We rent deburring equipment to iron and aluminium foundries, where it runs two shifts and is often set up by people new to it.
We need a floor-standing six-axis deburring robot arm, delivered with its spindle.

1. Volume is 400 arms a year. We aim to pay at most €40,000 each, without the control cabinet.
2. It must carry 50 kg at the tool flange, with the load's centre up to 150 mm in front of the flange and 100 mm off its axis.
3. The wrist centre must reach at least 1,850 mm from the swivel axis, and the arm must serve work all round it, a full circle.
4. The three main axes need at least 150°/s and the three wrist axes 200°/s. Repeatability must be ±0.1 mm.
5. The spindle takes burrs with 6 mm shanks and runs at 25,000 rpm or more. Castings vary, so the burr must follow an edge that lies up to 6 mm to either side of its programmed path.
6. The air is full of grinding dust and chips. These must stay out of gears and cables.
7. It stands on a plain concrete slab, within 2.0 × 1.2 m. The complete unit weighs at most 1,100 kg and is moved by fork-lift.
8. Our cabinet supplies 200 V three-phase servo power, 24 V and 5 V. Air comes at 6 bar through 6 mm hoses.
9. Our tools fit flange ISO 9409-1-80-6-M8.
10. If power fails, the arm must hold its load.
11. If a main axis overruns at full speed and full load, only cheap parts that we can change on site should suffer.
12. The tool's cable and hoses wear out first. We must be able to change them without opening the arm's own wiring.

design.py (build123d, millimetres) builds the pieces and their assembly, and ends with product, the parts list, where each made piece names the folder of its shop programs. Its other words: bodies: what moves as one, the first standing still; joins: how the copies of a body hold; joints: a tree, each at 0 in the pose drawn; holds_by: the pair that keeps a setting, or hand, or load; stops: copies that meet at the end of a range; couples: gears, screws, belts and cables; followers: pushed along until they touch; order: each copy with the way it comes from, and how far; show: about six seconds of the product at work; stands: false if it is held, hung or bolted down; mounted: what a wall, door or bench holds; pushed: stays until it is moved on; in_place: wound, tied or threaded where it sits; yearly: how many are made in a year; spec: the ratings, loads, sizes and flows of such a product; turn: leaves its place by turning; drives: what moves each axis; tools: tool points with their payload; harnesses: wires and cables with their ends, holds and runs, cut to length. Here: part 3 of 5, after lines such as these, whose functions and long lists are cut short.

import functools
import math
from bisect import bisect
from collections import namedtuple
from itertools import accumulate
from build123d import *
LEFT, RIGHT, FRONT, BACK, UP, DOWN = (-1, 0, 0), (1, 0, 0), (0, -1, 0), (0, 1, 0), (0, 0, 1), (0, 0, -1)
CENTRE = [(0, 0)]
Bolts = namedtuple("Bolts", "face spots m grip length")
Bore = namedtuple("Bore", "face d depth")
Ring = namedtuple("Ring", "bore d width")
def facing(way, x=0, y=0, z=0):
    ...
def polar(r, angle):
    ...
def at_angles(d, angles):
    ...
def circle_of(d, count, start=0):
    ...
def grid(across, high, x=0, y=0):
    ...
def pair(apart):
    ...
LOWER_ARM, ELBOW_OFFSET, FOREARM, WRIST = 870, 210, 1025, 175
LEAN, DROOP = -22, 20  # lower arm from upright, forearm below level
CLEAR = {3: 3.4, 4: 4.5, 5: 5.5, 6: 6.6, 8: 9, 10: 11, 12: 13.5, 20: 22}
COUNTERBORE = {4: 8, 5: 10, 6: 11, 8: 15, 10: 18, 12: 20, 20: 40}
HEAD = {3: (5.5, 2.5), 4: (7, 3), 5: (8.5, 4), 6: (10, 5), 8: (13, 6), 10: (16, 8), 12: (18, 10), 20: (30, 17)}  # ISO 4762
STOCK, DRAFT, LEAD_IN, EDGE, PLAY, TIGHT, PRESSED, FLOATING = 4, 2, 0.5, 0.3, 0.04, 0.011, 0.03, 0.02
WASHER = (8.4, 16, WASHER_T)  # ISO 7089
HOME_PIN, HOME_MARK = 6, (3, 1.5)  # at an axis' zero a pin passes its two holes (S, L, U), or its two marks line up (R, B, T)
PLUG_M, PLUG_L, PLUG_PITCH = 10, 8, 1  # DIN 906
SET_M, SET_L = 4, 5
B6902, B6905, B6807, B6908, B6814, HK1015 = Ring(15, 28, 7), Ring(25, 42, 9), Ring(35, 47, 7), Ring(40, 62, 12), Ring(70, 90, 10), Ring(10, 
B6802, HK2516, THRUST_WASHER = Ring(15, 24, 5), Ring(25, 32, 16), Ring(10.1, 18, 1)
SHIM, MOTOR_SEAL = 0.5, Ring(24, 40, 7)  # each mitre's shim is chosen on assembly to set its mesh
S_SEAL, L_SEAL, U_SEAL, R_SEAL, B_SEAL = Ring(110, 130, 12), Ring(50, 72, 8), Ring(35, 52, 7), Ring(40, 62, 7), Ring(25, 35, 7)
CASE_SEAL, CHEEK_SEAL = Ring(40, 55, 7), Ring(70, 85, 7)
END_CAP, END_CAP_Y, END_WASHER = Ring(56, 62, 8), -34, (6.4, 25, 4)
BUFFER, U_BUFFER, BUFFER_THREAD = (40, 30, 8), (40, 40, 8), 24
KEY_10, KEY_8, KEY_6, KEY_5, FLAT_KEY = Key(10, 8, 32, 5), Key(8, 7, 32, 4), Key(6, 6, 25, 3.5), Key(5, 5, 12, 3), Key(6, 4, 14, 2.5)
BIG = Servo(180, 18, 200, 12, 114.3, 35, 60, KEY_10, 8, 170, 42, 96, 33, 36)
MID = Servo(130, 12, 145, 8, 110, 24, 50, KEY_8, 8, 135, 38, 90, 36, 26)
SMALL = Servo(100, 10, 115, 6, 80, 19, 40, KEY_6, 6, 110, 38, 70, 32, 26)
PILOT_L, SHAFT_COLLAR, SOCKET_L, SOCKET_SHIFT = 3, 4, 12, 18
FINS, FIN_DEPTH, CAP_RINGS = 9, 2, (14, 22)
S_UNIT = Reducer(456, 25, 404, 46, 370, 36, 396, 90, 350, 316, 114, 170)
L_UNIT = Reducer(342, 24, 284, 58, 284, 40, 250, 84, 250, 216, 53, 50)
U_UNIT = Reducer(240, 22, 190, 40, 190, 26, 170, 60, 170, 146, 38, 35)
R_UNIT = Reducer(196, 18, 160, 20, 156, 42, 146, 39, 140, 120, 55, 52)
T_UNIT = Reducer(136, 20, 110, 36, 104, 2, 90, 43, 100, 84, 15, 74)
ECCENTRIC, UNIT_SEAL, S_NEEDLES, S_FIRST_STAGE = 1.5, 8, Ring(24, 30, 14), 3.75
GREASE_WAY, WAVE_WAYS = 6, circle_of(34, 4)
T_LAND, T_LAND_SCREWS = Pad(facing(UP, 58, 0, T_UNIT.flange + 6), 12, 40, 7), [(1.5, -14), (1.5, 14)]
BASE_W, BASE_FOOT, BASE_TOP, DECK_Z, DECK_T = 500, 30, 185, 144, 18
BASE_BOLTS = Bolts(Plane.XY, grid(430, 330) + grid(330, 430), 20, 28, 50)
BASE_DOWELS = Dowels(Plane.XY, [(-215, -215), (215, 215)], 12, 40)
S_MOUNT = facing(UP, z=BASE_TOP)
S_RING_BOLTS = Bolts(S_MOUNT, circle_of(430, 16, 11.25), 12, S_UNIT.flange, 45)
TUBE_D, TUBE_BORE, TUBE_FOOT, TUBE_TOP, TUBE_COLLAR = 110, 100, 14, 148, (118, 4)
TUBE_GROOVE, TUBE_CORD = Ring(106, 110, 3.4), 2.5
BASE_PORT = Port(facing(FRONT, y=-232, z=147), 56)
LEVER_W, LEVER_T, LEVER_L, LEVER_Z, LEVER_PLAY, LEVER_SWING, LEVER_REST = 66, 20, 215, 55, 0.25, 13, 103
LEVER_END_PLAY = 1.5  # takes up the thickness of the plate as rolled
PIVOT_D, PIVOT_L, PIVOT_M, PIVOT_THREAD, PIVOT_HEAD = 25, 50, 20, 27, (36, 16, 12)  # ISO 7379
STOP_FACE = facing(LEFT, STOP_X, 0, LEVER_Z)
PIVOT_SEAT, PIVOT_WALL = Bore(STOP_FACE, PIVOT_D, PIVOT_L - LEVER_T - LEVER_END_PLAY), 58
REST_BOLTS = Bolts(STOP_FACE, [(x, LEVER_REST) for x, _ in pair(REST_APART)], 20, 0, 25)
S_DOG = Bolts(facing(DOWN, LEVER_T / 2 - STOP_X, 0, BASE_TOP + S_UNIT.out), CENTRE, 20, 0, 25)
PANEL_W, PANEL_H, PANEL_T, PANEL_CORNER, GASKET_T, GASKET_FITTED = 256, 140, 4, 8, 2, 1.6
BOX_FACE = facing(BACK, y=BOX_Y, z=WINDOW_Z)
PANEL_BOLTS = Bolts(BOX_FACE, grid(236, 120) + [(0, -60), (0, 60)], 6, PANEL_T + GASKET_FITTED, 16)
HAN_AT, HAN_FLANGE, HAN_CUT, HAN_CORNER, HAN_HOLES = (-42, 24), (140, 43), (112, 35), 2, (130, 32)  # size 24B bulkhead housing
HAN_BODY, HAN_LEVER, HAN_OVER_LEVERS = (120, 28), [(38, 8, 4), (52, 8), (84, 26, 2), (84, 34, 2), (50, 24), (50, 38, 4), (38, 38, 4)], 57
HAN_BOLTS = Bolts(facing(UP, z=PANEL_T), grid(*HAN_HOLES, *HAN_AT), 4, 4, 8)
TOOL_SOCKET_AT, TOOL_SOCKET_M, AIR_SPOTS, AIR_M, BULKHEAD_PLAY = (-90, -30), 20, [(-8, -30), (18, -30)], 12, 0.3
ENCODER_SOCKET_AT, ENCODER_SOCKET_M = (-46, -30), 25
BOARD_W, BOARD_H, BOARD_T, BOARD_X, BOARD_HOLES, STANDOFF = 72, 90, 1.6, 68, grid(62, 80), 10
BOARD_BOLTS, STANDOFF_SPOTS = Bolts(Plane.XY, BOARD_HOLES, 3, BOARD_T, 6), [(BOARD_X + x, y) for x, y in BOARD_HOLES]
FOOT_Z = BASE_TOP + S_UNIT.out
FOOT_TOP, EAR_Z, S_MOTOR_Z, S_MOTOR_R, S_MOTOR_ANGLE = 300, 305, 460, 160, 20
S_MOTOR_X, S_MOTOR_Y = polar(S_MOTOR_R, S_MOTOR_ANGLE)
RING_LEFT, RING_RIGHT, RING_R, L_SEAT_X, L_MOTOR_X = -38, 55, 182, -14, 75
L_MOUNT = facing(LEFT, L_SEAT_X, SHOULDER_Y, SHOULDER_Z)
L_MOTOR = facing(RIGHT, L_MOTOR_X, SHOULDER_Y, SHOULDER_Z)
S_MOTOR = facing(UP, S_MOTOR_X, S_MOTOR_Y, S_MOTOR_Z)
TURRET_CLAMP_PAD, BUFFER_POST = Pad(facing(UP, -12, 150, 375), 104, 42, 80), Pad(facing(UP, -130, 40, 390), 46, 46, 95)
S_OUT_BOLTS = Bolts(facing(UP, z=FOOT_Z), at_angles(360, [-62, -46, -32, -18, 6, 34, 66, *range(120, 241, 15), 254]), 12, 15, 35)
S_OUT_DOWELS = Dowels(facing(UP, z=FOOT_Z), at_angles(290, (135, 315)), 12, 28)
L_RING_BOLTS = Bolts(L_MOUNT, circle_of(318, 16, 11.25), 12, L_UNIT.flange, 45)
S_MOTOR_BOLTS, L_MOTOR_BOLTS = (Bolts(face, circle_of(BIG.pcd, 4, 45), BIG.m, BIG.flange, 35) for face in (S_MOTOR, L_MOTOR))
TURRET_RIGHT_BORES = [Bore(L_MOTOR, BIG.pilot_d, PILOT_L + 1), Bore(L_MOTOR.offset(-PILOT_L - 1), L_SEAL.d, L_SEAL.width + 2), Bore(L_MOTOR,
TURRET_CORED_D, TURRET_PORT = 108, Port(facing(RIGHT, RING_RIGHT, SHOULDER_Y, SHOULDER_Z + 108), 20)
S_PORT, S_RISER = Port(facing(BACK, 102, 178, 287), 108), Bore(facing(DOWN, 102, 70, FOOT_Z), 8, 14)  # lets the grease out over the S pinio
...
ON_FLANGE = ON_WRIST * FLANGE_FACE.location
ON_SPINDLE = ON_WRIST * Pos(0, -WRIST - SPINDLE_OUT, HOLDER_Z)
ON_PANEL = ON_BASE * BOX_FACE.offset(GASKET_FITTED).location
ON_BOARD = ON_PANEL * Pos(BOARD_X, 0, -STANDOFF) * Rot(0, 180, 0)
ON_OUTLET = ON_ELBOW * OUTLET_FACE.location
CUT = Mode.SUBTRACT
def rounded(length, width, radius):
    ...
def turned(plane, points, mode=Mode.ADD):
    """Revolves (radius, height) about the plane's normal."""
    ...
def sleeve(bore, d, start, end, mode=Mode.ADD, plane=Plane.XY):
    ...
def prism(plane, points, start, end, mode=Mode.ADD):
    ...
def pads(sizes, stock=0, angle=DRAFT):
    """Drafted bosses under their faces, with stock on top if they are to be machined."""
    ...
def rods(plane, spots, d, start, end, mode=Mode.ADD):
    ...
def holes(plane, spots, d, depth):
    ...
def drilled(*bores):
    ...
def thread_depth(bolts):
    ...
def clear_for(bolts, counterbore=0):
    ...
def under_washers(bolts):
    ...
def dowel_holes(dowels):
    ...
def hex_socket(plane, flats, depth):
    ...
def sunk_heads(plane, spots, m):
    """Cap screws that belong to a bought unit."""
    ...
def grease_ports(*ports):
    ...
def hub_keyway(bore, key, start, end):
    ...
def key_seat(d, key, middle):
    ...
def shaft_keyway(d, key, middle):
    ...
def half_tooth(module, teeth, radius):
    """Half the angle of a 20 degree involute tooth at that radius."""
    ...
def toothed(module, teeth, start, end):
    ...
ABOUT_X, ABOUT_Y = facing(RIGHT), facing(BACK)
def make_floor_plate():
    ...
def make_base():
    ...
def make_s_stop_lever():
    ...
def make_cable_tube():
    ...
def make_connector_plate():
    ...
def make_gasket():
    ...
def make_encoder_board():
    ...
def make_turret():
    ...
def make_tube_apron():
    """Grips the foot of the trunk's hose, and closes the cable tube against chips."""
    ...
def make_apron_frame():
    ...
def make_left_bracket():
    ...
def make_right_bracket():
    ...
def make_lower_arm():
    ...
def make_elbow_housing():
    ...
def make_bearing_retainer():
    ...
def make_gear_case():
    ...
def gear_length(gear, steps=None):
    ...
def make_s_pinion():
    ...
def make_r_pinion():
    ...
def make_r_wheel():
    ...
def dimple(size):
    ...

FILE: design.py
def mast_outline(foot, crank, head):
    middle = [(0, foot), (0, crank[0]), (MAST_SHIFT, crank[1]), (MAST_SHIFT, head)]
    return [(x + MAST_W / 2, y) for x, y in middle] + [(x - MAST_W / 2, y) for x, y in middle[::-1]]


def make_cable_mast():
    t, r = SHEET_T, STAND_BEND
    with BuildPart() as mast:
        prism(facing(RIGHT, *MAST_FACE.origin), [(MAST_TOE, 0), (MAST_BACK, 0, r + t), (MAST_BACK, MAST_H, r + t), (MAST_LIP, MAST_H),
                                                 (MAST_LIP, MAST_H - t), (MAST_BACK - t, MAST_H - t, r), (MAST_BACK - t, t, r), (MAST_TOE, t)], -MAST_W, MAST_W)
        prism(facing(FRONT, *MAST_FACE.origin), mast_outline(0, MAST_CRANK, MAST_H), -MAST_BACK, -MAST_TOE, Mode.INTERSECT)
        clear_for(MAST_BOLTS)
        for name in ("turret", "mast"):
            holes(CLAMPS[name], pair(SADDLE_HOLES), SADDLE_M, t)
    return mast.part


def make_outlet_bracket():
    t, front, right = PANEL_T, min(corner[1] for corner in OUTLET_FOOT), OUTLET_FOOT[-1][0]
    with BuildPart() as bracket:
        prism(ABOUT_X, [(front, 0), (0, 0, 2 * t), (0, OUTLET_H), (-t, OUTLET_H), (-t, t, t), (front, t)], 0, right)
        prism(Plane.XY, OUTLET_FOOT, 0, OUTLET_H, Mode.INTERSECT)
        clear_for(OUTLET_BOLTS)
        holes(OUTLET_WALL, [OUTLET_AT], TOOL_SOCKET_M + BULKHEAD_PLAY, t)
        holes(OUTLET_WALL, OUTLET_AIR, AIR_M + BULKHEAD_PLAY, t)
    return bracket.part


def make_guard():
    t, r = SHEET_T, GUARD_BEND
    with BuildPart() as guard:
        prism(Plane.XY, [(U_SEAT_X, GUARD_FOOT_Y), (U_SEAT_X, GUARD_Y, r + t), (GUARD_X, GUARD_Y, r + t), (GUARD_X, GUARD_WING[0][0]), (GUARD_X + t, GUARD_WING[0][0]),
                         (GUARD_X + t, GUARD_Y + t, r), (U_SEAT_X - t, GUARD_Y + t, r), (U_SEAT_X - t, GUARD_FOOT_Y)], -20, 140)
        prism(facing(FRONT), GUARD, 0, -GUARD_Y, Mode.INTERSECT)
        prism(ABOUT_X, GUARD_WING, GUARD_X, GUARD_X + t)
        clear_for(GUARD_BOLTS)
        holes(facing(FRONT, y=GUARD_Y), [GUARD_TIE_HOLE], CLEAR[8], t)
        holes(CLAMPS["guard"], pair(SADDLE_HOLES), SADDLE_M, t)
    return guard.part


# Bought: cycloidal reducers. Pins, lobes and rollers are left plain

def disc_room(unit):
    """Width of a main bearing, and the room between the two."""
    width = round((unit.front + unit.back - UNIT_SEAL) / 5)
    return width, 2 + width - unit.back, unit.front - UNIT_SEAL - width


def crank_spots(unit):
    return circle_of((unit.bore_d + unit.core_d) / 2, 3, S_MOTOR_ANGLE + 60)


def pillar_spots(unit):
    return at_angles(0.82 * unit.core_d, [S_MOTOR_ANGLE + 120 * k + side for k in range(3) for side in (-16, 16)])


def crank_d(unit):
    return round(unit.core_d / 10)


def case_outline(unit):
    spigot = (unit.spigot_d - PLAY) / 2
    return [(spigot - LEAD_IN, -unit.back), (spigot, LEAD_IN - unit.back), (spigot, 0), (unit.flange_d / 2, 0), (unit.flange_d / 2, unit.flange - 1), (unit.flange_d / 2 - 1, unit.flange),
            (unit.body_d / 2, unit.flange), (unit.body_d / 2, unit.front)]


def output_outline(unit):
    r = (unit.out_d - PLAY) / 2
    return [(r, unit.front + 2), (r, unit.out - LEAD_IN), (r - LEAD_IN, unit.out)]


def pin_ring(unit, bolts):
    _, low, high = disc_room(unit)
    r = unit.race_d / 2
    with BuildPart() as ring:
        turned(Plane.XY, [*case_outline(unit), (r, unit.front), (r, high), (r - 3, high), (r - 3, low), (r, low), (r, -unit.back)])
        clear_for(bolts._replace(face=Plane.XY))
    return ring.part


def carrier(unit, bolts):
    width, low, high = disc_room(unit)
    r, bore = unit.core_d / 2, unit.bore_d / 2
    with BuildPart() as part:
        turned(Plane.XY, [(bore, high), (r, high), (r, high + width), (r + 3, high + width), (r + 3, unit.front + 2), *output_outline(unit), (bore, unit.out)])
        rods(Plane.XY, pillar_spots(unit), crank_d(unit), low, high)
        turned(Plane.XY, [(bore, low), (r, low), (r, low - width), (r + 3, low - width), (r + 3, -unit.back), (bore, -unit.back)])
        rods(Plane.XY, crank_spots(unit), crank_d(unit), low - width, high + width, CUT)
        holes(Plane.XY.offset(unit.out), bolts.spots, bolts.m, thread_depth(bolts) - 1)
    return part.part


def lobed_disc(unit, upper):
    _, low, high = disc_room(unit)
    thick = (high - low) / 3 - 1
    start, throw = (high - 0.5 - thick, ECCENTRIC) if upper else (low + 0.5, -ECCENTRIC)
    with BuildPart() as disc:
        sleeve(unit.bore_d + 2 * ECCENTRIC + 1, unit.race_d - 7 - 2 * ECCENTRIC, start, start + thick, plane=facing(UP, throw))
        rods(facing(UP, throw), crank_spots(unit), crank_d(unit) + 6, low, high, CUT)
        rods(facing(UP, throw), pillar_spots(unit), crank_d(unit) + 2 * ECCENTRIC + 1, low, high, CUT)
        if unit is S_UNIT:
            rods(Plane.XY, [polar(S_WHEEL_R, S_MOTOR_ANGLE)], 30, low, high, CUT)
    return disc.part


def crankshaft(unit):
    width, low, high = disc_room(unit)
    third = (high - low) / 3
    with BuildPart() as crank:
        sleeve(0, crank_d(unit), low - width, high + width)
        rods(Plane.XY, [(-ECCENTRIC, 0)], crank_d(unit) + 6, low + 0.2, low + third)
        rods(Plane.XY, [(ECCENTRIC, 0)], crank_d(unit) + 6, high - third, high - 0.2)
        sleeve(0, (unit.bore_d + unit.core_d) / 2 - unit.sun_d - 1, low + third, high - third)
    return crank.part


def main_bearing(unit):
    width, inner, outer = disc_room(unit)[0] - PLAY, unit.core_d / 2 + PLAY, unit.race_d / 2
    with BuildPart() as bearing:
        sleeve(2 * inner, 2 * outer, 0, width)
        for start in (0, width - 2):
            sleeve(2 * inner + 7, 2 * outer - 7, start, start + 2, CUT)
    return bearing.part


def make_lip_seal(size):
    r, outer, w = size.bore / 2 - 0.55, size.d / 2 + 0.15, size.width
    with BuildPart() as seal:
        turned(Plane.XY, [(outer - 0.4, 0), (outer, 0.8), (outer, w), (outer - 1.5, w), (outer - 1.5, 2), (r + 2.5, 2), (r + 2.5, w - 0.5), (r + 1.5, w - 0.5), (r, w - 2), (r + 1.4, 0)])
    return seal.part


def output_seal(unit):
    return make_lip_seal(Ring(unit.core_d + 6, unit.race_d, UNIT_SEAL))


S_WHEEL_Z = S_MOTOR_Z - SHAFT_COLLAR - gear_length(S_PINION) - BASE_TOP


def make_s_carrier():
    width, low, _ = disc_room(S_UNIT)
    with BuildPart() as part:
        add(carrier(S_UNIT, S_OUT_BOLTS))
        rods(Plane.XY, [polar(S_WHEEL_R, S_MOTOR_ANGLE)], 78, S_WHEEL_Z - 3, S_UNIT.out, CUT)
        rods(Plane.XY, [(S_MOTOR_X, S_MOTOR_Y)], 54, S_WHEEL_Z - 3, S_UNIT.out, CUT)
        rods(Plane.XY, [polar(S_WHEEL_R, S_MOTOR_ANGLE)], S_NEEDLES.d, low - width, S_UNIT.out, CUT)
        dowel_holes(S_OUT_DOWELS._replace(face=Plane.XY.offset(S_UNIT.out)))
    return part.part


def make_r_carrier():
    with BuildPart() as part:
        add(carrier(R_UNIT, R_OUT_BOLTS))
        dowel_holes(R_OUT_DOWELS._replace(face=Plane.XY.offset(R_UNIT.out)))
    return part.part


def make_s_intermediate_shaft():
    width, low, high = disc_room(S_UNIT)
    third, top = (high - low) / 3, S_WHEEL_Z + gear_length(S_PINION, 1)
    with BuildPart() as shaft:
        toothed(S_PINION.module, S_WHEEL_TEETH, S_WHEEL_Z, top)
        sleeve(0, S_NEEDLES.bore - PLAY, low - width + 0.1, S_WHEEL_Z)
        sleeve(0, 28, low + 0.1, high - 0.1)
        sleeve(0, 2 * S_WHEEL_R - S_UNIT.sun_d - 3, low + third, high - third)
    return shaft.part


def make_s_centre_gear():
    _, low, high = disc_room(S_UNIT)
    with BuildPart() as gear:
        sleeve(S_UNIT.bore_d, S_UNIT.sun_d, low + (high - low) / 3 - 0.5, high - (high - low) / 3 + 0.5)
    return gear.part


def input_gear(unit, servo, reach):
    """Stands on the motor's shaft; reach: from the motor's flange to the reducer's seat."""
    end = -reach - disc_room(unit)[2]
    with BuildPart() as gear:
        sleeve(CLEAR[servo.end_m], unit.sun_d, end, -SHAFT_COLLAR)
        chamfer(gear.faces().sort_by(Axis.Z)[0].outer_wire().edges(), 1.5)
        sleeve(0, servo.shaft_d, -servo.shaft - 1, 0, CUT)
        hub_keyway(servo.shaft_d, servo.key, -servo.shaft, 0)
        sleeve(0, COUNTERBORE[servo.end_m], end, -servo.shaft - INPUT_WEB, CUT)
    return gear.part


def make_l_input_gear():
    return input_gear(L_UNIT, BIG, L_MOTOR_X - L_SEAT_X)


def make_u_input_gear():
    return input_gear(U_UNIT, MID, U_MOTOR_X - U_SEAT_X)


def make_r_centre_gear():
    end = FOREARM + R_SEAT_Y + R_UNIT.back
    with BuildPart() as gear:
        sleeve(R_TUBE.bore, R_UNIT.sun_d, R_TUBE.start - 14, end)
        sleeve(0, R_TUBE.d - 2 * PRESSED, R_TUBE.start, end, CUT)
        hub_keyway(R_TUBE.d, FLAT_KEY, R_TUBE.start, end)
    return gear.part


# Bought: strain wave units with input shaft

def wave_case(unit, bolts):
    race, spline = unit.race_d / 2, unit.sun_d / 2 + 2.5
    with BuildPart() as case:
        turned(Plane.XY, [*case_outline(unit), (race - 4, unit.front), (race - 4, unit.front - 2), (race, unit.front - 2), (race, unit.front - 10), (race - 4, unit.front - 10),
                          (race - 4, 22), (spline, 22), (spline, 11), (9.5 + PLAY, 11), (9.5 + PLAY, 6.5), (21, 6.5), (21, -unit.back)])
        clear_for(bolts._replace(face=Plane.XY))
        rods(Plane.XY, WAVE_WAYS, GREASE_WAY, 0, unit.front, CUT)
    return case.part


def make_t_circular_spline():
    lands = [T_LAND._replace(face=Plane(Rot(0, 0, angle) * T_LAND.face.location)) for angle in range(0, 360, 90)]
    with BuildPart() as case:
        add(wave_case(T_UNIT, T_RING_BOLTS))
        pads(lands)
        for land in lands[::2]:
            sunk_heads(land.face, T_LAND_SCREWS, 3)
        drilled(Bore(facing(BACK, 0, T_UNIT.body_d / 2, T_UNIT.front - 4), *HOME_MARK))
    return case.part


def wave_bearing(unit):
    with BuildPart() as bearing:
        sleeve(unit.core_d + 2 * PLAY, unit.race_d, unit.front - 10, unit.front - 2)
    return bearing.part


def flexspline(unit, bolts):
    r, cup, low = unit.core_d / 2, unit.sun_d / 2 + 0.3, unit.front - 10 - PLAY
    with BuildPart() as output:
        turned(Plane.XY, [(0, 24), (cup, 24), (cup, 12), (cup + 1.5, 12), (cup + 1.5, 24), (r + 2, 24), (r + 2, low), (r, low), (r, unit.front - 2 + PLAY), (r + 2, unit.front - 2 + PLAY),
                          (r + 2, unit.front + 2), *output_outline(unit), (0, unit.out)])
        holes(Plane.XY.offset(unit.out), bolts.spots, bolts.m, thread_depth(bolts))
        rods(Plane.XY, CENTRE, GREASE_WAY, 0, unit.out, CUT)
    return output.part


def make_t_flexspline():
    with BuildPart() as output:
        add(flexspline(T_UNIT, T_OUT_BOLTS))
        dowel_holes(T_OUT_DOWEL._replace(face=T_PORT.face))
        grease_ports(T_PORT)
    return output.part


def wave_generator(unit, mitre, apex):
    with BuildPart() as generator:
        sleeve(0, unit.bore_d, mitre.mount - apex - 19, mitre.mount - apex)
        sleeve(0, 19, mitre.mount - apex, 13)
        sleeve(0, 26, 11.1, 13)
        sleeve(0, unit.sun_d, 13, 21)
        rods(Plane.XY, WAVE_WAYS, GREASE_WAY, 0, unit.front, CUT)
        shaft_keyway(unit.bore_d, mitre.key, mitre.mount - apex - 10)
    return generator.part


def mitre_gear(size):
    """The apex of the pitch cone is the origin; the hub points to +z."""
    cone, m = size.module * size.teeth / math.sqrt(2), size.module
    inner = 1 - size.face / cone

    def on_back_cone(height, share=1):
        return (cone + height) * share / math.sqrt(2), (cone - height) * share / math.sqrt(2)

    def gap(share):
        flank = [(*on_back_cone(h * m, share), 180 / size.teeth - math.sqrt(2) * half_tooth(m, size.teeth * math.sqrt(2), cone + h * m)) for h in (-1.25, -0.5, 0.3, 1.15)]
        return Wire.make_polygon([(*polar(r, a), z) for r, z, a in flank] + [(*polar(r, -a), z) for r, z, a in flank[::-1]])

    with BuildPart() as gear:
        heel, toe = on_back_cone(-2 * m), on_back_cone(-1.6 * m, inner)
        turned(Plane.XY, [(size.bore / 2, toe[1]), toe, on_back_cone(m, inner), on_back_cone(m), heel, (size.hub_d / 2, heel[1]), (size.hub_d / 2, size.mount - 2.5),
                          (size.nose_d / 2 + 1.5, size.mount - 2.5), (size.nose_d / 2 + 1.5, size.mount - SHIM), (size.bore / 2, size.mount - SHIM)])
        cutter = Solid.make_loft([gap(inner - 0.03), gap(1.03)], ruled=True)
        add([Rot(0, 0, (k + 0.5) * 360 / size.teeth) * cutter for k in range(size.teeth)], mode=CUT)
        hub_keyway(size.bore, size.key, size.mount - 21 if size is BIG_MITRE else 0, size.mount)
        rods(facing(BACK, z=size.screw_at), CENTRE, SET_M, 0, size.hub_d, CUT)
        if size is BIG_MITRE:
            sleeve(0, B6902.d, 0, SMALL_MITRE.mount + B6902.width, CUT)
    return gear.part


# Bought: servo motors. z = 0 is the flange's face, the shaft points to -z

def servo_section(servo, shrink=0):
    half, notch = servo.frame / 2 - shrink, servo.pcd / math.sqrt(8) - HEAD[servo.m][0] / 2 - 3
    side = [(half, -notch + 4), (half, notch - 4), (half - 4, notch), (notch + 8, notch), (notch, notch + 8), (notch, half - 4)]
    return [(x * c - y * s, x * s + y * c) for c, s in ((1, 0), (0, 1), (-1, 0), (0, -1)) for x, y in side]


@functools.cache
def servo_stator(servo):
    with BuildPart() as stator:
        prism(Plane.XY, rounded(servo.frame, servo.frame, servo.frame / 12), 0, servo.flange)
        prism(Plane.XY, servo_section(servo), servo.flange, servo.stator)
        for angle in range(0, 360, 90):
            for across in (-servo.frame / 8, servo.frame / 8):
                prism(Plane(Rot(0, 0, angle)), grid(6, servo.frame / 12, servo.frame / 2, across), servo.flange + 6, servo.stator, CUT)
        sleeve(0, servo.pilot_d - PLAY, -PILOT_L, 0)
        sleeve(0, servo.shaft_d + 5 + 2 * PLAY, -PILOT_L, servo.stator, CUT)
        sleeve(0, servo.frame / 2 + 1, servo.flange + 8, servo.stator - 14, CUT)
        rods(Plane.XY, circle_of(servo.pcd, 4, 45), CLEAR[servo.m], 0, servo.flange, CUT)
        if servo is SMALL:
            sleeve(0, MOTOR_SEAL.d, -PILOT_L, MOTOR_SEAL.width - PILOT_L, CUT)
    return stator.part


@functools.cache
def servo_rotor(servo):
    with BuildPart() as rotor:
        sleeve(0, servo.shaft_d, -servo.shaft, 0)
        chamfer(rotor.faces().sort_by(Axis.Z)[0].edges(), 1)
        sleeve(0, servo.shaft_d + 5, -SHAFT_COLLAR, servo.stator + 14)
        sleeve(0, servo.frame / 2, servo.flange + 8.1, servo.stator - 14.1)
        sleeve(0, servo.frame * 0.6, servo.stator + 6, servo.stator + 14)  # brake disc
        sleeve(0, 10, servo.stator, servo.stator + servo.brake + 10)
        sleeve(0, servo.cap_d / 2, servo.stator + servo.brake + 8, servo.stator + servo.brake + 10)  # code disc
        shaft_keyway(servo.shaft_d, servo.key, -(servo.shaft + SHAFT_COLLAR) / 2)
        holes(facing(DOWN, z=-servo.shaft), CENTRE, servo.end_m, 3 * servo.end_m)
    return rotor.part


def power_socket(servo):
    return facing(RIGHT, servo.frame / 2 + SOCKET_L, -SOCKET_SHIFT, servo.stator + servo.brake / 2)


def encoder_socket(servo):
    return facing(RIGHT, servo.cap_d / 2 + SOCKET_L, 0, servo.stator + servo.brake + servo.cap / 2 + 2)


@functools.cache
def servo_brake(servo):
    with BuildPart() as brake:
        prism(Plane.XY, servo_section(servo, 1), servo.stator, servo.stator + servo.brake)
        top, corner = servo.stator + servo.brake, servo.frame * 0.6
        turned(Plane.XY, [(corner - 30, top), (corner, top), (corner, top - 14)], CUT)
        sleeve(0, servo.frame * 0.6 + 2, servo.stator, servo.stator + 14.3, CUT)
        sleeve(0, 12, servo.stator, top, CUT)
        pitch = servo.frame / 2 / FINS
        with BuildSketch(Plane.XY.offset(servo.stator + 4)):
            with PolarLocations(servo.frame / 2 - 1, 3, 90, 270):
                with GridLocations(0, pitch, 1, FINS):
                    Rectangle(2 * FIN_DEPTH, pitch / 2)
        extrude(amount=servo.brake, mode=CUT)
        sleeve(0, servo.socket_d, -SOCKET_L - 2, 0, plane=power_socket(servo))
    return brake.part


@functools.cache
def servo_encoder(servo):
    foot, r = servo.stator + servo.brake, servo.cap_d / 2
    with BuildPart() as encoder:
        turned(Plane.XY, [(r - 4, foot), (r + 2, foot), (r + 2, foot + 6), (r, foot + 6), (r, foot + servo.cap, 5), (0, foot + servo.cap), (0, foot + 12), (r - 4, foot + 12)])
        for height in CAP_RINGS:
            sleeve(servo.cap_d - 2, servo.cap_d + 3, foot + height, foot + height + 2)
        sleeve(0, 15, -SOCKET_L - 2, 0, plane=encoder_socket(servo))
    return encoder.part


# Bought: floating spindle

def make_spindle_holder():
    with BuildPart() as holder:
        turned(Plane.XY, HOLDER)
        face = facing(BACK, y=HOLDER_BACK)
        prism(face, rounded(66, 50, 3), -27, 0)
        Sphere(GIMBAL_R + PLAY, mode=CUT)
        holes(face, [(x, y + HOLDER_Z) for x, y in HOLDER_BOLTS.spots], HOLDER_BOLTS.m, thread_depth(HOLDER_BOLTS))
        lid = Plane.XY.offset(HOLDER_TOP)
        sunk_heads(lid, LID_SCREWS, 4)
        holes(lid, [FLOAT_PORT], PORT_M, 6)
    return holder.part


def make_spindle_motor():
    with BuildPart() as motor:
        Sphere(GIMBAL_R)
        sleeve(34, 3 * GIMBAL_R, -12, 12, Mode.INTERSECT)
        turned(Plane.XY, BARREL)
        rods(Plane.XY, FLUTES, FLUTE_D, *FLUTE_Z, CUT)
        for angle in (45, 225):
            prism(Plane(Rot(0, 0, angle)), grid(FLATS, FLATS, FLATS), *FLATS_Z, CUT)
        sleeve(0, 12, -8, 0, plane=SPINDLE_SOCKET)
        holes(facing(UP, 0, 0, SPINDLE_TOP), CENTRE, PORT_M, 6)
    return motor.part


def make_spindle_sleeve():
    with BuildPart() as cover:
        turned(Plane.XY, SLEEVE)
    return cover.part


def make_spindle_arbor():
    with BuildPart() as arbor:
        turned(Plane.XY, ARBOR)
    return arbor.part


def make_collet():
    with BuildPart() as collet:
        turned(Plane.XY, COLLET)
        for angle in (0, 60, 120):
            prism(Plane(Rot(0, 0, angle)), grid(12, 0.5), COLLET[3][1], COLLET[0][1] - 3, CUT)
    return collet.part


def make_collet_nut():
    with BuildPart() as nut:
        turned(Plane.XY, COLLET_NUT)
    return nut.part


def make_burr():
    with BuildPart() as burr:
        turned(Plane.XY, BURR)
        for angle in range(0, 360, 45):
            prism(Plane(Rot(0, 0, angle)), [(3.1, 0), (4.5, 0), (3.9, 2.2)], BURR[-1][1], BURR[2][1], CUT)
    return burr.part


def air_valve(neck):
    with BuildPart() as valve:
        sleeve(0, PORT_M, -5, 0)
        sleeve(0, 14, 0, neck)
        prism(Plane.XY, rounded(18, 20, 2), neck, neck + 26)
        sleeve(0, 15, neck + 26, neck + 38)
    return valve.part


def make_finger_valve():
    with BuildPart() as valve:
        add(air_valve(VALVE_NECK))
        prism(facing(FRONT, -13, 0, VALVE_NECK + 13), rounded(12, 26, 2), -4, 4)
        rods(facing(FRONT, -14, 0, VALVE_NECK + 13), [(0, -8), (0, 8)], 4, -4, 4, CUT)
    return valve.part


def make_valve_knob():
    with BuildPart() as knob:
        turned(Plane.XY, [(0, 0), (9, 0), (8, 10, 2), (0, 10)])
        prism(Plane.XY, [(-8, -3, 2), (16, -2, 1.5), (16, 2, 1.5), (-8, 3, 2)], 9, 17)
    return knob.part


def make_float_regulator():
    return air_valve(REGULATOR_NECK)


# Bought: standard parts

@functools.cache
def make_cap_screw(m, length):
    head, key = HEAD[m]
    with BuildPart() as screw:
        turned(Plane.XY, [(0, -length), (m / 2 - 0.5, -length), (m / 2, 0.5 - length), (m / 2, 0), (head / 2, 0), (head / 2, 0.9 * m), (head / 2 - 0.1 * m, m), (0, m)])
        hex_socket(Plane.XY.offset(m), key, 0.55 * m)
    return screw.part


def headless_screw(m, length):
    with BuildPart() as screw:
        turned(Plane.XY, [(0, -length), (m / 2 - 0.7, -length), (m / 2, 0.7 - length), (m / 2, 0), (0, 0)])
        hex_socket(Plane.XY, m / 2, min(length / 2, 0.7 * m))
    return screw.part


def make_set_screw():
    return headless_screw(SET_M, SET_L)


def dog_point_screw(m, length, dog):
    with BuildPart() as screw:
        add(headless_screw(m, length - dog[1]))
        sleeve(0, dog[0], -length, dog[1] - length)
    return screw.part


def make_lock_screw():
    return dog_point_screw(LOCK_M, LOCK_L, LOCK_DOG)


def make_wheel_screw():
    return dog_point_screw(*WHEEL_SCREW)


def make_shoulder_screw():
    head, height, key = PIVOT_HEAD
    with BuildPart() as screw:
        sleeve(0, PIVOT_M, -PIVOT_THREAD, 0)
        sleeve(0, PIVOT_D - PLAY, 0, PIVOT_L)
        sleeve(0, head, PIVOT_L, PIVOT_L + height)
        hex_socket(Plane.XY.offset(PIVOT_L + height), key, height / 2)
    return screw.part


def make_circlip(size):
    """Of even width between its lugs"""
    side = math.copysign(2, size.d - size.groove_d)
    eye_d = size.groove_d + side * (size.lug - size.hole)
    eye = math.degrees(math.asin((size.gap + 2 * size.hole) / eye_d))
    with BuildPart() as clip:
        sleeve(*sorted((size.groove_d, size.groove_d + side * size.lug)), 0, size.t)
        prism(Plane.XY, grid(size.d, size.gap + 4 * size.hole, size.d / 2), 0, size.t, Mode.INTERSECT)
        sleeve(*sorted((size.groove_d, size.groove_d + side * size.width)), 0, size.t)
        prism(Plane.XY, grid(size.d, size.gap, size.d / 2), 0, size.t, CUT)
        rods(Plane.XY, at_angles(eye_d, (-eye, eye)), size.hole, 0, size.t, CUT)
    return clip.part


def make_grease_plug():
    return headless_screw(PLUG_M, PLUG_L)


def make_dowel(size):
    with BuildPart() as pin:
        sleeve(0, size.d, 0, size.length)
        chamfer(pin.edges().filter_by(GeomType.CIRCLE), size.d / 10)
    return pin.part


def make_washer(bore, d, thick):
    with BuildPart() as washer:
        sleeve(bore, d, 0, thick)
    return washer.part


@functools.cache
def make_key(size):
    with BuildPart() as key:
        with BuildSketch():
            SlotOverall(size.length, size.width)
        extrude(amount=size.height)
    return key.part


@functools.cache
def make_inner_ring(size):
    """The interference of the k5 and N7 seats is drawn on the rings"""
    section = size.d - size.bore
    with BuildPart() as ring:
        sleeve(size.bore - TIGHT, size.bore + 0.32 * section, 0, size.width)
        sleeve(size.bore + 0.2 * section, size.d, 0.3 * size.width, 0.7 * size.width, CUT)
    return ring.part


@functools.cache
def make_outer_ring(size):
    """With its seals, and its balls as one band in the inner ring's groove"""
    section = size.d - size.bore
    with BuildPart() as ring:
        sleeve(size.d - 0.32 * section, size.d + TIGHT, 0, size.width)
        sleeve(size.bore + 0.32 * section + 2 * PLAY, size.d, 0.3, size.width - 0.3)
        sleeve(size.bore + 0.2 * section + 2 * PLAY, size.d, 0.3 * size.width + PLAY, 0.7 * size.width - PLAY)
    return ring.part


def make_end_cap():
    with BuildPart() as cap:
        sleeve(0, END_CAP.d, 0, END_CAP.width)
        sleeve(0, END_CAP.bore, 0, END_CAP.width - 2, CUT)
    return cap.part


def make_o_ring():
    with BuildPart() as ring:
        Torus((TUBE_GROOVE.bore + TUBE_CORD) / 2, TUBE_CORD / 2)
    return ring.part


def make_buffer(d, height, m):
    with BuildPart() as buffer:
        turned(Plane.XY, [(0, -2.5 * m), (m / 2, -2.5 * m), (m / 2, 0), (d / 2, 0), (d / 2, height, 3), (0, height)])
    return buffer.part


def make_stop_pad():
    """Its bonded steel back is drawn as one with it"""
    with BuildPart() as pad:
        prism(Plane.XY, rounded(L_PAD.length, L_PAD.width, 3), 0, L_PAD.height)
        rods(Plane.XY, L_PAD_BOLTS.spots, L_PAD_BOLTS.m, 0, L_PAD_THREAD, CUT)
    return pad.part


def make_trunk_hose():
    with BuildPart() as hose:
        with BuildLine():
            FilletPolyline(*HOSE_WAY, radius=HOSE_BEND)
        with BuildSketch(facing(UP, *HOSE_WAY[0])):
            Circle(HOSE_D / 2)
            Circle(HOSE_BORE / 2, mode=CUT)
        sweep()
    return hose.part

def make_hose_band():
    with BuildPart() as band:
        sleeve(HOSE_BAND.bore, HOSE_BAND.d, 0, HOSE_BAND.width)
        worm = facing(RIGHT, 0, HOSE_BAND.d / 2 + 4, HOSE_BAND.width / 2)
        prism(worm, rounded(9, HOSE_BAND.width, 2), -9, 9)
        prism(worm, circle_of(8, 6), 9, 16)
    return band.part


def make_cushion(bore):
    with BuildPart() as cushion:
        half, r = CUSHION_L / 2, CUSHION_D / 2
        turned(facing(BACK, z=r), [(r + CUSHION_SQUEEZE, -half), (r + CUSHION_SQUEEZE, half), (r - 3, half), (bore / 2, half / 2), (bore / 2, -half / 2), (r - 3, -half)])
    return cushion.part


def make_saddle():
    r, t = CUSHION_D / 2, SADDLE_T
    with BuildPart() as saddle:
        prism(facing(FRONT), grid(SADDLE_L, t, 0, t / 2), -SADDLE_W / 2, SADDLE_W / 2)
        prism(facing(FRONT), grid(2 * (r + t), r, 0, r / 2), -SADDLE_W / 2, SADDLE_W / 2)
        rods(facing(FRONT), [(0, r)], 2 * (r + t), -SADDLE_W / 2, SADDLE_W / 2)
        rods(facing(FRONT), [(0, r)], 2 * r, -SADDLE_W, SADDLE_W, CUT)
        prism(facing(FRONT), grid(2 * r, 2 * r), -SADDLE_W, SADDLE_W, CUT)
        rods(Plane.XY, pair(SADDLE_HOLES), CLEAR[6], 0, t, CUT)
    return saddle.part


def make_p_clip():
    r = CLIP_D / 2 + 2
    with BuildPart() as clip:
        prism(Plane.XY, [(-7, -CLIP_W / 2, 5), (CLIP_REACH, -CLIP_W / 2), (CLIP_REACH, CLIP_W / 2), (-7, CLIP_W / 2, 5)], 0, 2)
        rods(facing(FRONT), [(CLIP_REACH, r)], 2 * r, -CLIP_W / 2, CLIP_W / 2)
        rods(facing(FRONT), [(CLIP_REACH, r)], CLIP_D - 0.2, -CLIP_W, CLIP_W, CUT)
        rods(Plane.XY, CENTRE, CLEAR[6], 0, 2, CUT)
    return clip.part


def make_panel_connector():
    """Its two locking levers are drawn shut, as one with the housing"""
    (length, height), width = HAN_BODY, HAN_FLANGE[1]
    with BuildPart() as connector:
        for side in (FRONT, BACK):
            prism(facing(side), HAN_LEVER, -HAN_OVER_LEVERS / 2, HAN_OVER_LEVERS / 2)
        prism(Plane.XY, grid(HAN_FLANGE[0] + 10, width), 0, 2 * height, CUT)
        prism(Plane.XY, rounded(*HAN_FLANGE, 4), 0, HAN_BOLTS.grip)
        prism(Plane.XY, rounded(length, width, 5), 0, height)
        prism(Plane.XY, rounded(*HAN_CUT, 2), height / 2, height, CUT)
        prism(Plane.XY, rounded(HAN_CUT[0] - 1, HAN_CUT[1] - 1, 2), -16, 0)
        rods(Plane.XY, grid(*HAN_HOLES), CLEAR[HAN_BOLTS.m], 0, HAN_BOLTS.grip, CUT)
    return connector.part


def make_bulkhead(m):
    with BuildPart() as fitting:
        sleeve(0, m, -14, 0)
        prism(Plane.XY, circle_of(m + 7, 6), 0, 4)
        sleeve(0, m, 4, 16)
        sleeve(0, m - 6, 4 if m == AIR_M else 14, 16, CUT)
    return fitting.part


def make_bulkhead_nut(m):
    with BuildPart() as nut:
        prism(Plane.XY, circle_of(m + 7, 6), 0, 4)
        sleeve(0, m, 0, 4, CUT)
    return nut.part


def make_standoff(m, flats, length, stud):
    with BuildPart() as standoff:
        prism(Plane.XY, circle_of(flats / math.cos(math.pi / 6), 6), 0, length)
        sleeve(0, m, -stud, 0)
        holes(Plane.XY.offset(length), CENTRE, m, 2 * m + 1)
    return standoff.part

# Places

FLIP = Rot(180, 0, 0)


def meshing(phase, teeth, toward, mate_teeth):
    """How a gear that lies in that direction must stand to mesh."""
    return toward + 180 + (180 - (phase - toward) * teeth) / mate_teeth


def floor_of(frame, bore):
    return frame * bore.face.offset(-bore.depth).location


def seal_place(frame, bore, seal):
    return floor_of(frame, bore) * Pos(0, 0, seal.width) * FLIP


def dowel_places(frame, dowels):
    return [frame * dowels.face.location * Pos(x, y, -dowels.length / 2) for x, y in dowels.spots]


def main_bearing_places(frame, unit):
    _, low, high = disc_room(unit)
    return [frame * Pos(0, 0, high), frame * Pos(0, 0, low) * FLIP]


def motor_key_place(axis):
    servo = SERVOS[axis]
    return ROTORS[axis] * key_seat(servo.shaft_d, servo.key, -(servo.shaft + SHAFT_COLLAR) / 2).location


def placed(piece, places):
    return [place * piece for place in places]


def screwed(name):
    return [frame * bolts.face.location * Pos(x, y, bolts.grip) * make_cap_screw(bolts.m, bolts.length) for frame, bolts in SCREWS[name] for x, y in bolts.spots]


def washered(frame, bolts):
    return placed(make_washer(*WASHER), [frame * under_washers(bolts).location * Pos(spot) for spot in bolts.spots])


def end_screw(place, seat, m, length):
    return [(place, Bolts(facing(DOWN, z=seat), CENTRE, m, 0, length))]


SHAFTS, ON_DISC = ON_FOREARM * ABOUT_Y.location, ON_WRIST * DISC_FACE.location
ON_VALVE, ON_REGULATOR = ON_SPINDLE * Pos(0, 0, SPINDLE_TOP), ON_SPINDLE * Pos(*FLOAT_PORT, HOLDER_TOP)
RINGS = {"S": ON_BASE * S_MOUNT.location, "L": ON_BASE * L_MOUNT.location, "U": ON_ELBOW * U_MOUNT.location, "R": ON_ELBOW * R_MOUNT.location,
         "B": ON_FOREARM * B_MOUNT.location, "T": ON_WRIST * T_MOUNT.location}
CARRIERS = {**RINGS, "L": ON_ARM * facing(LEFT, L_SEAT_X).location, "U": ON_ARM * facing(LEFT, U_SEAT_X, 0, LOWER_ARM).location, "B": ON_WRIST * B_MOUNT.location}
SERVOS = {"S": BIG, "L": BIG, "U": MID, "R": SMALL, "B": SMALL, "T": SMALL}
FLANGES = {"S": ON_BASE * S_MOTOR.location, "L": ON_BASE * L_MOTOR.location, "U": ON_ELBOW * U_MOTOR.location, **{axis: ON_ELBOW * face.location for axis, face in WRIST_MOTORS.items()}}
MOTORS = {axis: FLANGES[axis] * Rot(0, 0, turn) for axis, turn in zip("SLURBT", (90, 0, 0, 90, 180, 90))}
ENCODERS = {**MOTORS, "S": FLANGES["S"] * Rot(0, 0, 180)}
ROTORS = {**FLANGES, "S": FLANGES["S"] * Rot(0, 0, meshing(S_MOTOR_ANGLE, S_WHEEL_TEETH, S_MOTOR_ANGLE, S_PINION.teeth)),
          **{axis: FLANGES[axis] * Rot(0, 0, meshing(0, R_WHEEL.teeth, angle, PINIONS[axis].teeth)) for axis, angle in WRIST_MOTOR_ANGLES.items()}}
PINION_PLACES = {axis: ROTORS[axis] * Pos(0, 0, -SHAFT_COLLAR - gear_length(gear)) for axis, gear in {"S": S_PINION, **PINIONS}.items()}
WHEELS = {axis: SHAFTS * Pos(0, 0, y) for axis, y in zip("RBT", (WHEELS_Y, B_WHEEL_Y, T_WHEEL_Y))}
S_INPUT = RINGS["S"] * Pos(polar(S_WHEEL_R, S_MOTOR_ANGLE)) * Rot(0, 0, S_MOTOR_ANGLE)
FIRST_PHASE = DROOP + 180 / SMALL_MITRE.teeth
IDLER_PHASE = meshing(FIRST_PHASE, FIRST_GEAR.teeth, 180, IDLER.teeth)
LAST_PHASE = 90 + meshing(IDLER_PHASE, IDLER.teeth, 180, LAST_GEAR.teeth) % (360 / LAST_GEAR.teeth)
CROSS = [ON_WRIST * ABOUT_X.location * Rot(0, 0, FIRST_PHASE), ON_WRIST * facing(RIGHT, y=CROSS_Y).location * Rot(0, 0, LAST_PHASE)]
IDLER_PLACE = ON_WRIST * facing(RIGHT, CHEEK_X + (COVER_POCKET - gear_length(IDLER)) / 2, IDLER_Y).location * Rot(0, 0, IDLER_PHASE)
B_INPUT = ON_FOREARM * facing(LEFT).location * Rot(0, 0, 180 / B_MITRE.teeth)
T_INPUT = ON_WRIST * facing(FRONT, y=CROSS_Y).location * Rot(0, 0, 180 / SMALL_MITRE.teeth - LAST_PHASE)
STEADY_PLACE = floor_of(ON_FOREARM, STEADY_SEAT)
B_APEX, T_APEX = -HEAD_LEFT, CROSS_Y - T_SEAT_Y
BEARINGS = {B6908: [PINION_PLACES["S"] * Pos(0, 0, gear_length(S_PINION, 2)), WHEELS["R"] * Pos(0, 0, -B6908.width)],
            B6807: [WHEELS["B"]], B6802: [SHAFTS * Pos(0, 0, GUIDE_AT)], B6905: [SHAFTS * Pos(0, 0, BIG_MITRE.mount), WHEELS["T"]],
            B6902: [SHAFTS * Pos(0, 0, SMALL_MITRE.mount), *[place * Pos(0, 0, z) for place in CROSS for z in CROSS_BEARINGS]],
            B6814: [ON_WRIST * ABOUT_X.offset(TRUNNION_RIM_X - B6814.width).location]}
FLAT_KEYS = [SHAFTS * key_seat(shaft.d, *key).location for shaft in (R_TUBE, B_FRONT_TUBE) for key in shaft.keys]
SHAFT_KEYS = [place * key_seat(T_SHAFT.d, *key).location for place, keys in
              ((SHAFTS, T_SHAFT.keys[:1]), (CROSS[0], CROSS_SHAFT.keys), (CROSS[1], CROSS_SHAFT.keys), (B_INPUT, [(KEY_5, B_MITRE.mount - 10)]), (T_INPUT, [(KEY_5, SMALL_MITRE.mount - 10)])) for key in keys]
WHEEL_KEYS = {axis: SHAFTS * key_seat(shaft.d, *shaft.keys[-1]).location for axis, shaft in zip("BT", (B_TUBE, T_SHAFT))}
WHEEL_SCREWS = [floor_of(SHAFTS, dimple(shaft)) * Pos(0, 0, WHEEL_SCREW[1]) for shaft in (B_TUBE, T_SHAFT)]
SET_SCREWS = [place * facing(BACK, 0, gear.bore / 2 + SET_L, gear.screw_at).location for place, gear in
              ((WHEELS["R"], R_WHEEL), (SHAFTS, BIG_MITRE), (B_INPUT, B_MITRE), (SHAFTS, SMALL_MITRE), (CROSS[0], SMALL_MITRE),
               (CROSS[1], SMALL_MITRE), (T_INPUT, SMALL_MITRE), (CROSS[1] * Pos(0, 0, CHEEK_X), LAST_GEAR), (CROSS[0] * Pos(0, 0, CHEEK_X), FIRST_GEAR))]
GREASE_PLUGS = [frame * port.face.offset(-1).location for frame, port in
                ((ON_BASE, BASE_PORT), (ON_BASE, TURRET_PORT), (ON_ARM, ARM_PORTS[0]), (ON_ARM, ARM_PORTS[1]), (ON_ELBOW, ELBOW_PORTS[0]), (ON_ELBOW, CASE_PORTS[0]), (ON_DISC, DISC_PORT),
                 (ON_BASE, S_PORT), (ON_ELBOW, ELBOW_PORTS[2]), (ON_ELBOW, ELBOW_PORTS[1]), (ON_ELBOW, CASE_PORTS[1]), (ON_FOREARM, HEAD_PORT), (ON_WRIST * CHEEK_FACE.location, COVER_PORT), (CARRIERS["T"], T_PORT))]
ON_STOP, ON_APRON = ON_BASE * STOP_FACE.location, ON_BASE * APRON_BOLTS.face.location
CLAMP_FRAMES = dict(zip(CLAMPS, (ON_BASE, ON_BASE, ON_BASE, ON_BASE, ON_ARM, ON_ARM, ON_ELBOW, ON_ELBOW)))
CLAMP_PLACES = {name: CLAMP_FRAMES[name] * face.location for name, face in CLAMPS.items()}
TRUNK_CLAMPS, ARM_CLAMPS = list(CLAMPS)[:2], list(CLAMPS)[2:]
CLIPS = [(ON_ELBOW, ELBOW_CLIP), (ON_FLANGE * Pos(0, 0, CLIP_POST), ADAPTER_CLIP)]
CLIP_PLACES = [frame * clip.face.location for frame, clip in CLIPS]
# class 12.9, or 10.9 where zinc-plated; their thread locker, and the liquid gasket on the joint faces of the grease rooms, are left out
SCREWS = {
    "Base screw": [(ON_BASE, BASE_BOLTS)], "Plate screw": [(ON_BASE, PANEL_BOLTS)], "Connector screw": [(ON_PANEL, HAN_BOLTS)], "Board screw": [(ON_BOARD, BOARD_BOLTS)],
    "S ring screw": [(ON_BASE, S_RING_BOLTS)], "S output screw": [(ON_BASE, S_OUT_BOLTS)], "S motor screw": [(ON_BASE, S_MOTOR_BOLTS)],
    "L ring screw": [(ON_BASE, L_RING_BOLTS)], "L output screw": [(ON_ARM, L_OUT_BOLTS)], "L motor screw": [(ON_BASE, L_MOTOR_BOLTS)],
    "U ring screw": [(ON_ELBOW, U_RING_BOLTS)], "U output screw": [(ON_ARM, U_OUT_BOLTS)], "U motor screw": [(ON_ELBOW, U_MOTOR_BOLTS)],
    "R ring screw": [(ON_ELBOW, R_RING_BOLTS)], "R output screw": [(ON_FOREARM, R_OUT_BOLTS)], "Wrist motor screw": [(ON_ELBOW, WRIST_MOTOR_BOLTS)],
    "B ring screw": [(ON_FOREARM, B_RING_BOLTS)], "B output screw": [(ON_WRIST, B_OUT_BOLTS)], "T ring screw": [(ON_WRIST, T_RING_BOLTS)], "T output screw": [(ON_WRIST, T_OUT_BOLTS)],
    "S pinion screw": end_screw(PINION_PLACES["S"], S_SCREW_SEAT, BIG.end_m, 80),
    **{f"{axis} gear screw": end_screw(ROTORS[axis], -SERVOS[axis].shaft - INPUT_WEB, SERVOS[axis].end_m, 35) for axis in "LU"},
    **{f"{axis} pinion screw": end_screw(PINION_PLACES[axis], -END_WASHER[2], SMALL.end_m, length) for axis, length in zip("RBT", (70, 40, 20))},
    "Left bracket screw": [(ON_BASE, LEFT_BRACKET_BOLTS)], "Right bracket screw": [(ON_BASE, RIGHT_BRACKET_BOLTS)], "Case screw": [(ON_ELBOW, CASE_BOLTS)],
    "Disc screw": [(ON_WRIST, DISC_BOLTS)], "Trunnion screw": [(ON_FOREARM, TRUNNION_BOLTS)], "Cover screw": [(ON_WRIST, COVER_BOLTS)],
    "Adapter screw": [(ON_FLANGE, ADAPTER_BOLTS)], "Boss screw": [(ON_FLANGE, BOSS_BOLT)], "Spacer screw": [(ON_FLANGE, SPACER_BOLTS)], "Holder screw": [(ON_FLANGE, HOLDER_BOLTS)],
    "S stop screw": [(ON_BASE, REST_BOLTS)], "S stop dog": [(ON_BASE, S_DOG)], "Stop pad screw": [(ON_ARM, L_PAD_BOLTS)], "Retainer screw": [(ON_ELBOW, RETAINER_BOLTS)],
    "Apron screw": [(ON_BASE, APRON_BOLTS)], "Mast screw": [(ON_BASE, MAST_BOLTS)], "Outlet screw": [(ON_OUTLET, OUTLET_BOLTS)],
    "Stand screw": [(ON_BASE, STAND_BOLTS)], "Strap screw": [(ON_ARM, bolts) for bolts in ARM_PAD_BOLTS], "Guard screw": [(ON_ELBOW, GUARD_BOLTS)],
    "Saddle screw": [(CLAMP_FRAMES[name], bolts) for name, bolts in CLAMP_BOLTS.items()], "Clip screw": CLIPS, "Earth stud": [(ON_BASE, EARTH_BOLT)],
}


if __name__ == "__main__":
    assembly = Compound(children=[
        ON_BASE * make_floor_plate(),  # Floor plate-1
        ON_BASE * make_base(),  # Base-1
        *screwed("Base screw"),  # Base screw
        *placed(make_dowel(BASE_DOWELS), dowel_places(ON_BASE, BASE_DOWELS)),  # Base dowel
        ON_STOP * Pos(0, 0, LEVER_END_PLAY / 2) * Rot(0, 0, LEVER_SWING) * make_s_stop_lever(),  # S stop lever-1
        floor_of(ON_BASE, PIVOT_SEAT) * make_shoulder_screw(),  # Lever pivot-1
        *screwed("S stop screw"),  # S stop screw
        *screwed("S stop dog"),  # S stop dog
        ON_BASE * Pos(0, 0, DECK_Z) * make_cable_tube(),  # Cable tube-1
        ON_BASE * Pos(0, 0, DECK_Z - TUBE_FOOT / 2) * make_o_ring(),  # Tube O-ring-1
        ON_BASE * BOX_FACE.location * make_gasket(),  # Gasket-1
        ON_PANEL * make_connector_plate(),  # Connector plate-1
        *screwed("Plate screw"),  # Plate screw
        ON_PANEL * Pos(*HAN_AT, PANEL_T) * make_panel_connector(),  # Panel connector-1
        *screwed("Connector screw"),  # Connector screw
        ON_PANEL * Pos(*ENCODER_SOCKET_AT, PANEL_T) * make_bulkhead(ENCODER_SOCKET_M),  # Encoder socket-1
        ON_PANEL * Pos(*ENCODER_SOCKET_AT, -4) * make_bulkhead_nut(ENCODER_SOCKET_M),  # Encoder socket nut-1
        ON_PANEL * Pos(*TOOL_SOCKET_AT, PANEL_T) * make_bulkhead(TOOL_SOCKET_M),  # Tool socket-1
        ON_PANEL * Pos(*TOOL_SOCKET_AT, -4) * make_bulkhead_nut(TOOL_SOCKET_M),  # Tool socket nut-1
        *placed(make_bulkhead(AIR_M), [ON_PANEL * Pos(x, y, PANEL_T) for x, y in AIR_SPOTS]),  # Air inlet
        *placed(make_bulkhead_nut(AIR_M), [ON_PANEL * Pos(x, y, -4) for x, y in AIR_SPOTS]),  # Air inlet nut
        *placed(make_standoff(3, 5.5, STANDOFF, PANEL_T), [ON_BOARD * Pos(x, y, -STANDOFF) for x, y in BOARD_HOLES]),  # Standoff
        ON_BOARD * make_encoder_board(),  # Encoder board-1
        *screwed("Board screw"),  # Board screw
        RINGS["S"] * pin_ring(S_UNIT, S_RING_BOLTS),  # S pin ring-1
        *placed(main_bearing(S_UNIT), main_bearing_places(RINGS["S"], S_UNIT)),  # S main bearing
        RINGS["S"] * Pos(0, 0, S_UNIT.front) * FLIP * output_seal(S_UNIT),  # S output seal-1
        CARRIERS["S"] * make_s_carrier(),  # S carrier-1
        CARRIERS["S"] * lobed_disc(S_UNIT, False),  # S inner disc-1
        CARRIERS["S"] * lobed_disc(S_UNIT, True),  # S outer disc-1
        *placed(crankshaft(S_UNIT), [CARRIERS["S"] * Pos(spot) for spot in crank_spots(S_UNIT)]),  # S crankshaft
        *screwed("S ring screw"),  # S ring screw
        *screwed("S output screw"),  # S output screw
        S_INPUT * make_s_intermediate_shaft(),  # S intermediate shaft-1
        *placed(make_washer(*S_NEEDLES), main_bearing_places(S_INPUT, S_UNIT)),  # S needle bearing
        CARRIERS["S"] * make_s_centre_gear(),  # S centre gear-1
        *placed(make_dowel(S_OUT_DOWELS), dowel_places(ON_BASE, S_OUT_DOWELS)),  # Turret dowel
        ON_BASE * make_turret(),  # Turret-1
        ON_BASE * Pos(0, 0, FOOT_Z + S_SEAL.width) * FLIP * make_lip_seal(S_SEAL),  # Tube seal-1
        ON_APRON * make_tube_apron(),  # Tube apron-1
        ON_APRON * Pos(0, 0, GASKET_FITTED) * make_apron_frame(),  # Apron frame-1
        *screwed("Apron screw"),  # Apron screw
        MOTORS["S"] * servo_stator(SERVOS["S"]),  # S motor stator-1
        ROTORS["S"] * servo_rotor(SERVOS["S"]),  # S motor rotor-1
        MOTORS["S"] * servo_brake(SERVOS["S"]),  # S motor brake-1
        ENCODERS["S"] * servo_encoder(SERVOS["S"]),  # S motor encoder-1
        motor_key_place("S") * make_key(SERVOS["S"].key),  # S motor key-1
        PINION_PLACES["S"] * make_s_pinion(),  # S pinion-1
        *screwed("S pinion screw"),  # S pinion screw
        *screwed("S motor screw"),  # S motor screw
        ON_BASE * make_left_bracket(),  # Left bracket-1
        *screwed("Left bracket screw"),  # Left bracket screw
        ON_BASE * make_right_bracket(),  # Right bracket-1
        *screwed("Right bracket screw"),  # Right bracket screw
        ON_BASE * BUFFER_POST.face.location * make_buffer(*BUFFER),  # Shoulder buffer-1
        RINGS["L"] * pin_ring(L_UNIT, L_RING_BOLTS),  # L pin ring-1
        *placed(main_bearing(L_UNIT), main_bearing_places(RINGS["L"], L_UNIT)),  # L main bearing
        RINGS["L"] * Pos(0, 0, L_UNIT.front) * FLIP * output_seal(L_UNIT),  # L output seal-1
        CARRIERS["L"] * carrier(L_UNIT, L_OUT_BOLTS),  # L carrier-1
        CARRIERS["L"] * lobed_disc(L_UNIT, False),  # L inner disc-1
        CARRIERS["L"] * lobed_disc(L_UNIT, True),  # L outer disc-1
        *placed(crankshaft(L_UNIT), [CARRIERS["L"] * Pos(spot) for spot in crank_spots(L_UNIT)]),  # L crankshaft
        *screwed("L ring screw"),  # L ring screw
        *screwed("L output screw"),  # L output screw
        MOTORS["L"] * servo_stator(SERVOS["L"]),  # L motor stator-1
        ROTORS["L"] * servo_rotor(SERVOS["L"]),  # L motor rotor-1
        MOTORS["L"] * servo_brake(SERVOS["L"]),  # L motor brake-1
        ENCODERS["L"] * servo_encoder(SERVOS["L"]),  # L motor encoder-1
        motor_key_place("L") * make_key(SERVOS["L"].key),  # L motor key-1
        ROTORS["L"] * make_l_input_gear(),  # L input gear-1
        *screwed("L gear screw"),  # L gear screw
        *screwed("L motor screw"),  # L motor screw
        seal_place(ON_BASE, TURRET_RIGHT_BORES[1], L_SEAL) * make_lip_seal(L_SEAL),  # L input seal-1
        ON_ARM * make_lower_arm(),  # Lower arm-1
        ON_ARM * L_PAD.face.location * make_stop_pad(),  # Stop pad-1
        *screwed("Stop pad screw"),  # Stop pad screw
        RINGS["U"] * pin_ring(U_UNIT, U_RING_BOLTS),  # U pin ring-1
        *placed(main_bearing(U_UNIT), main_bearing_places(RINGS["U"], U_UNIT)),  # U main bearing
        RINGS["U"] * Pos(0, 0, U_UNIT.front) * FLIP * output_seal(U_UNIT),  # U output seal-1
        CARRIERS["U"] * carrier(U_UNIT, U_OUT_BOLTS),  # U carrier-1
        CARRIERS["U"] * lobed_disc(U_UNIT, False),  # U inner disc-1
        CARRIERS["U"] * lobed_disc(U_UNIT, True),  # U outer disc-1
        *placed(crankshaft(U_UNIT), [CARRIERS["U"] * Pos(spot) for spot in crank_spots(U_UNIT)]),  # U crankshaft
        *screwed("U ring screw"),  # U ring screw
        *screwed("U output screw"),  # U output screw
        MOTORS["U"] * servo_stator(SERVOS["U"]),  # U motor stator-1
        ROTORS["U"] * servo_rotor(SERVOS["U"]),  # U motor rotor-1
        MOTORS["U"] * servo_brake(SERVOS["U"]),  # U motor brake-1
        ENCODERS["U"] * servo_encoder(SERVOS["U"]),  # U motor encoder-1
        motor_key_place("U") * make_key(SERVOS["U"].key),  # U motor key-1
        ROTORS["U"] * make_u_input_gear(),  # U input gear-1
        *screwed("U gear screw"),  # U gear screw
        *screwed("U motor screw"),  # U motor screw
        floor_of(ON_ELBOW, ELBOW_LEFT_BORES[1]) * make_lip_seal(U_SEAL),  # U input seal-1
        ON_ELBOW * make_elbow_housing(),  # Elbow housing-1
        *placed(make_buffer(*U_BUFFER), [ON_ELBOW * seat.location for seat in U_BUFFER_SEATS]),  # Elbow buffer

        floor_of(ON_ELBOW, ELBOW_BACK_BORES[1]) * make_lip_seal(CASE_SEAL),  # Case seal-1
        ON_ELBOW * make_gear_case(),  # Gear case-1
        *screwed("Case screw"),  # Case screw
        *washered(ON_ELBOW, CASE_BOLTS),  # Case washer
        ON_ELBOW * CASE_FACE.location * make_bearing_retainer(),  # Bearing retainer-1
        *screwed("Retainer screw"),  # Retainer screw
        *placed(make_dowel(CASE_DOWELS), dowel_places(ON_ELBOW, CASE_DOWELS)),  # Case dowel
        MOTORS["R"] * servo_stator(SERVOS["R"]),  # R motor stator-1
        ROTORS["R"] * servo_rotor(SERVOS["R"]),  # R motor rotor-1
        MOTORS["R"] * servo_brake(SERVOS["R"]),  # R motor brake-1
        ENCODERS["R"] * servo_encoder(SERVOS["R"]),  # R motor encoder-1
        motor_key_place("R") * make_key(SERVOS["R"].key),  # R motor key-1
        PINION_PLACES["R"] * make_r_pinion(),  # R pinion-1
        *screwed("R pinion screw"),  # R pinion screw
        WHEELS["R"] * make_r_wheel(),  # R wheel-1
        MOTORS["B"] * servo_stator(SERVOS["B"]),  # B motor stator-1
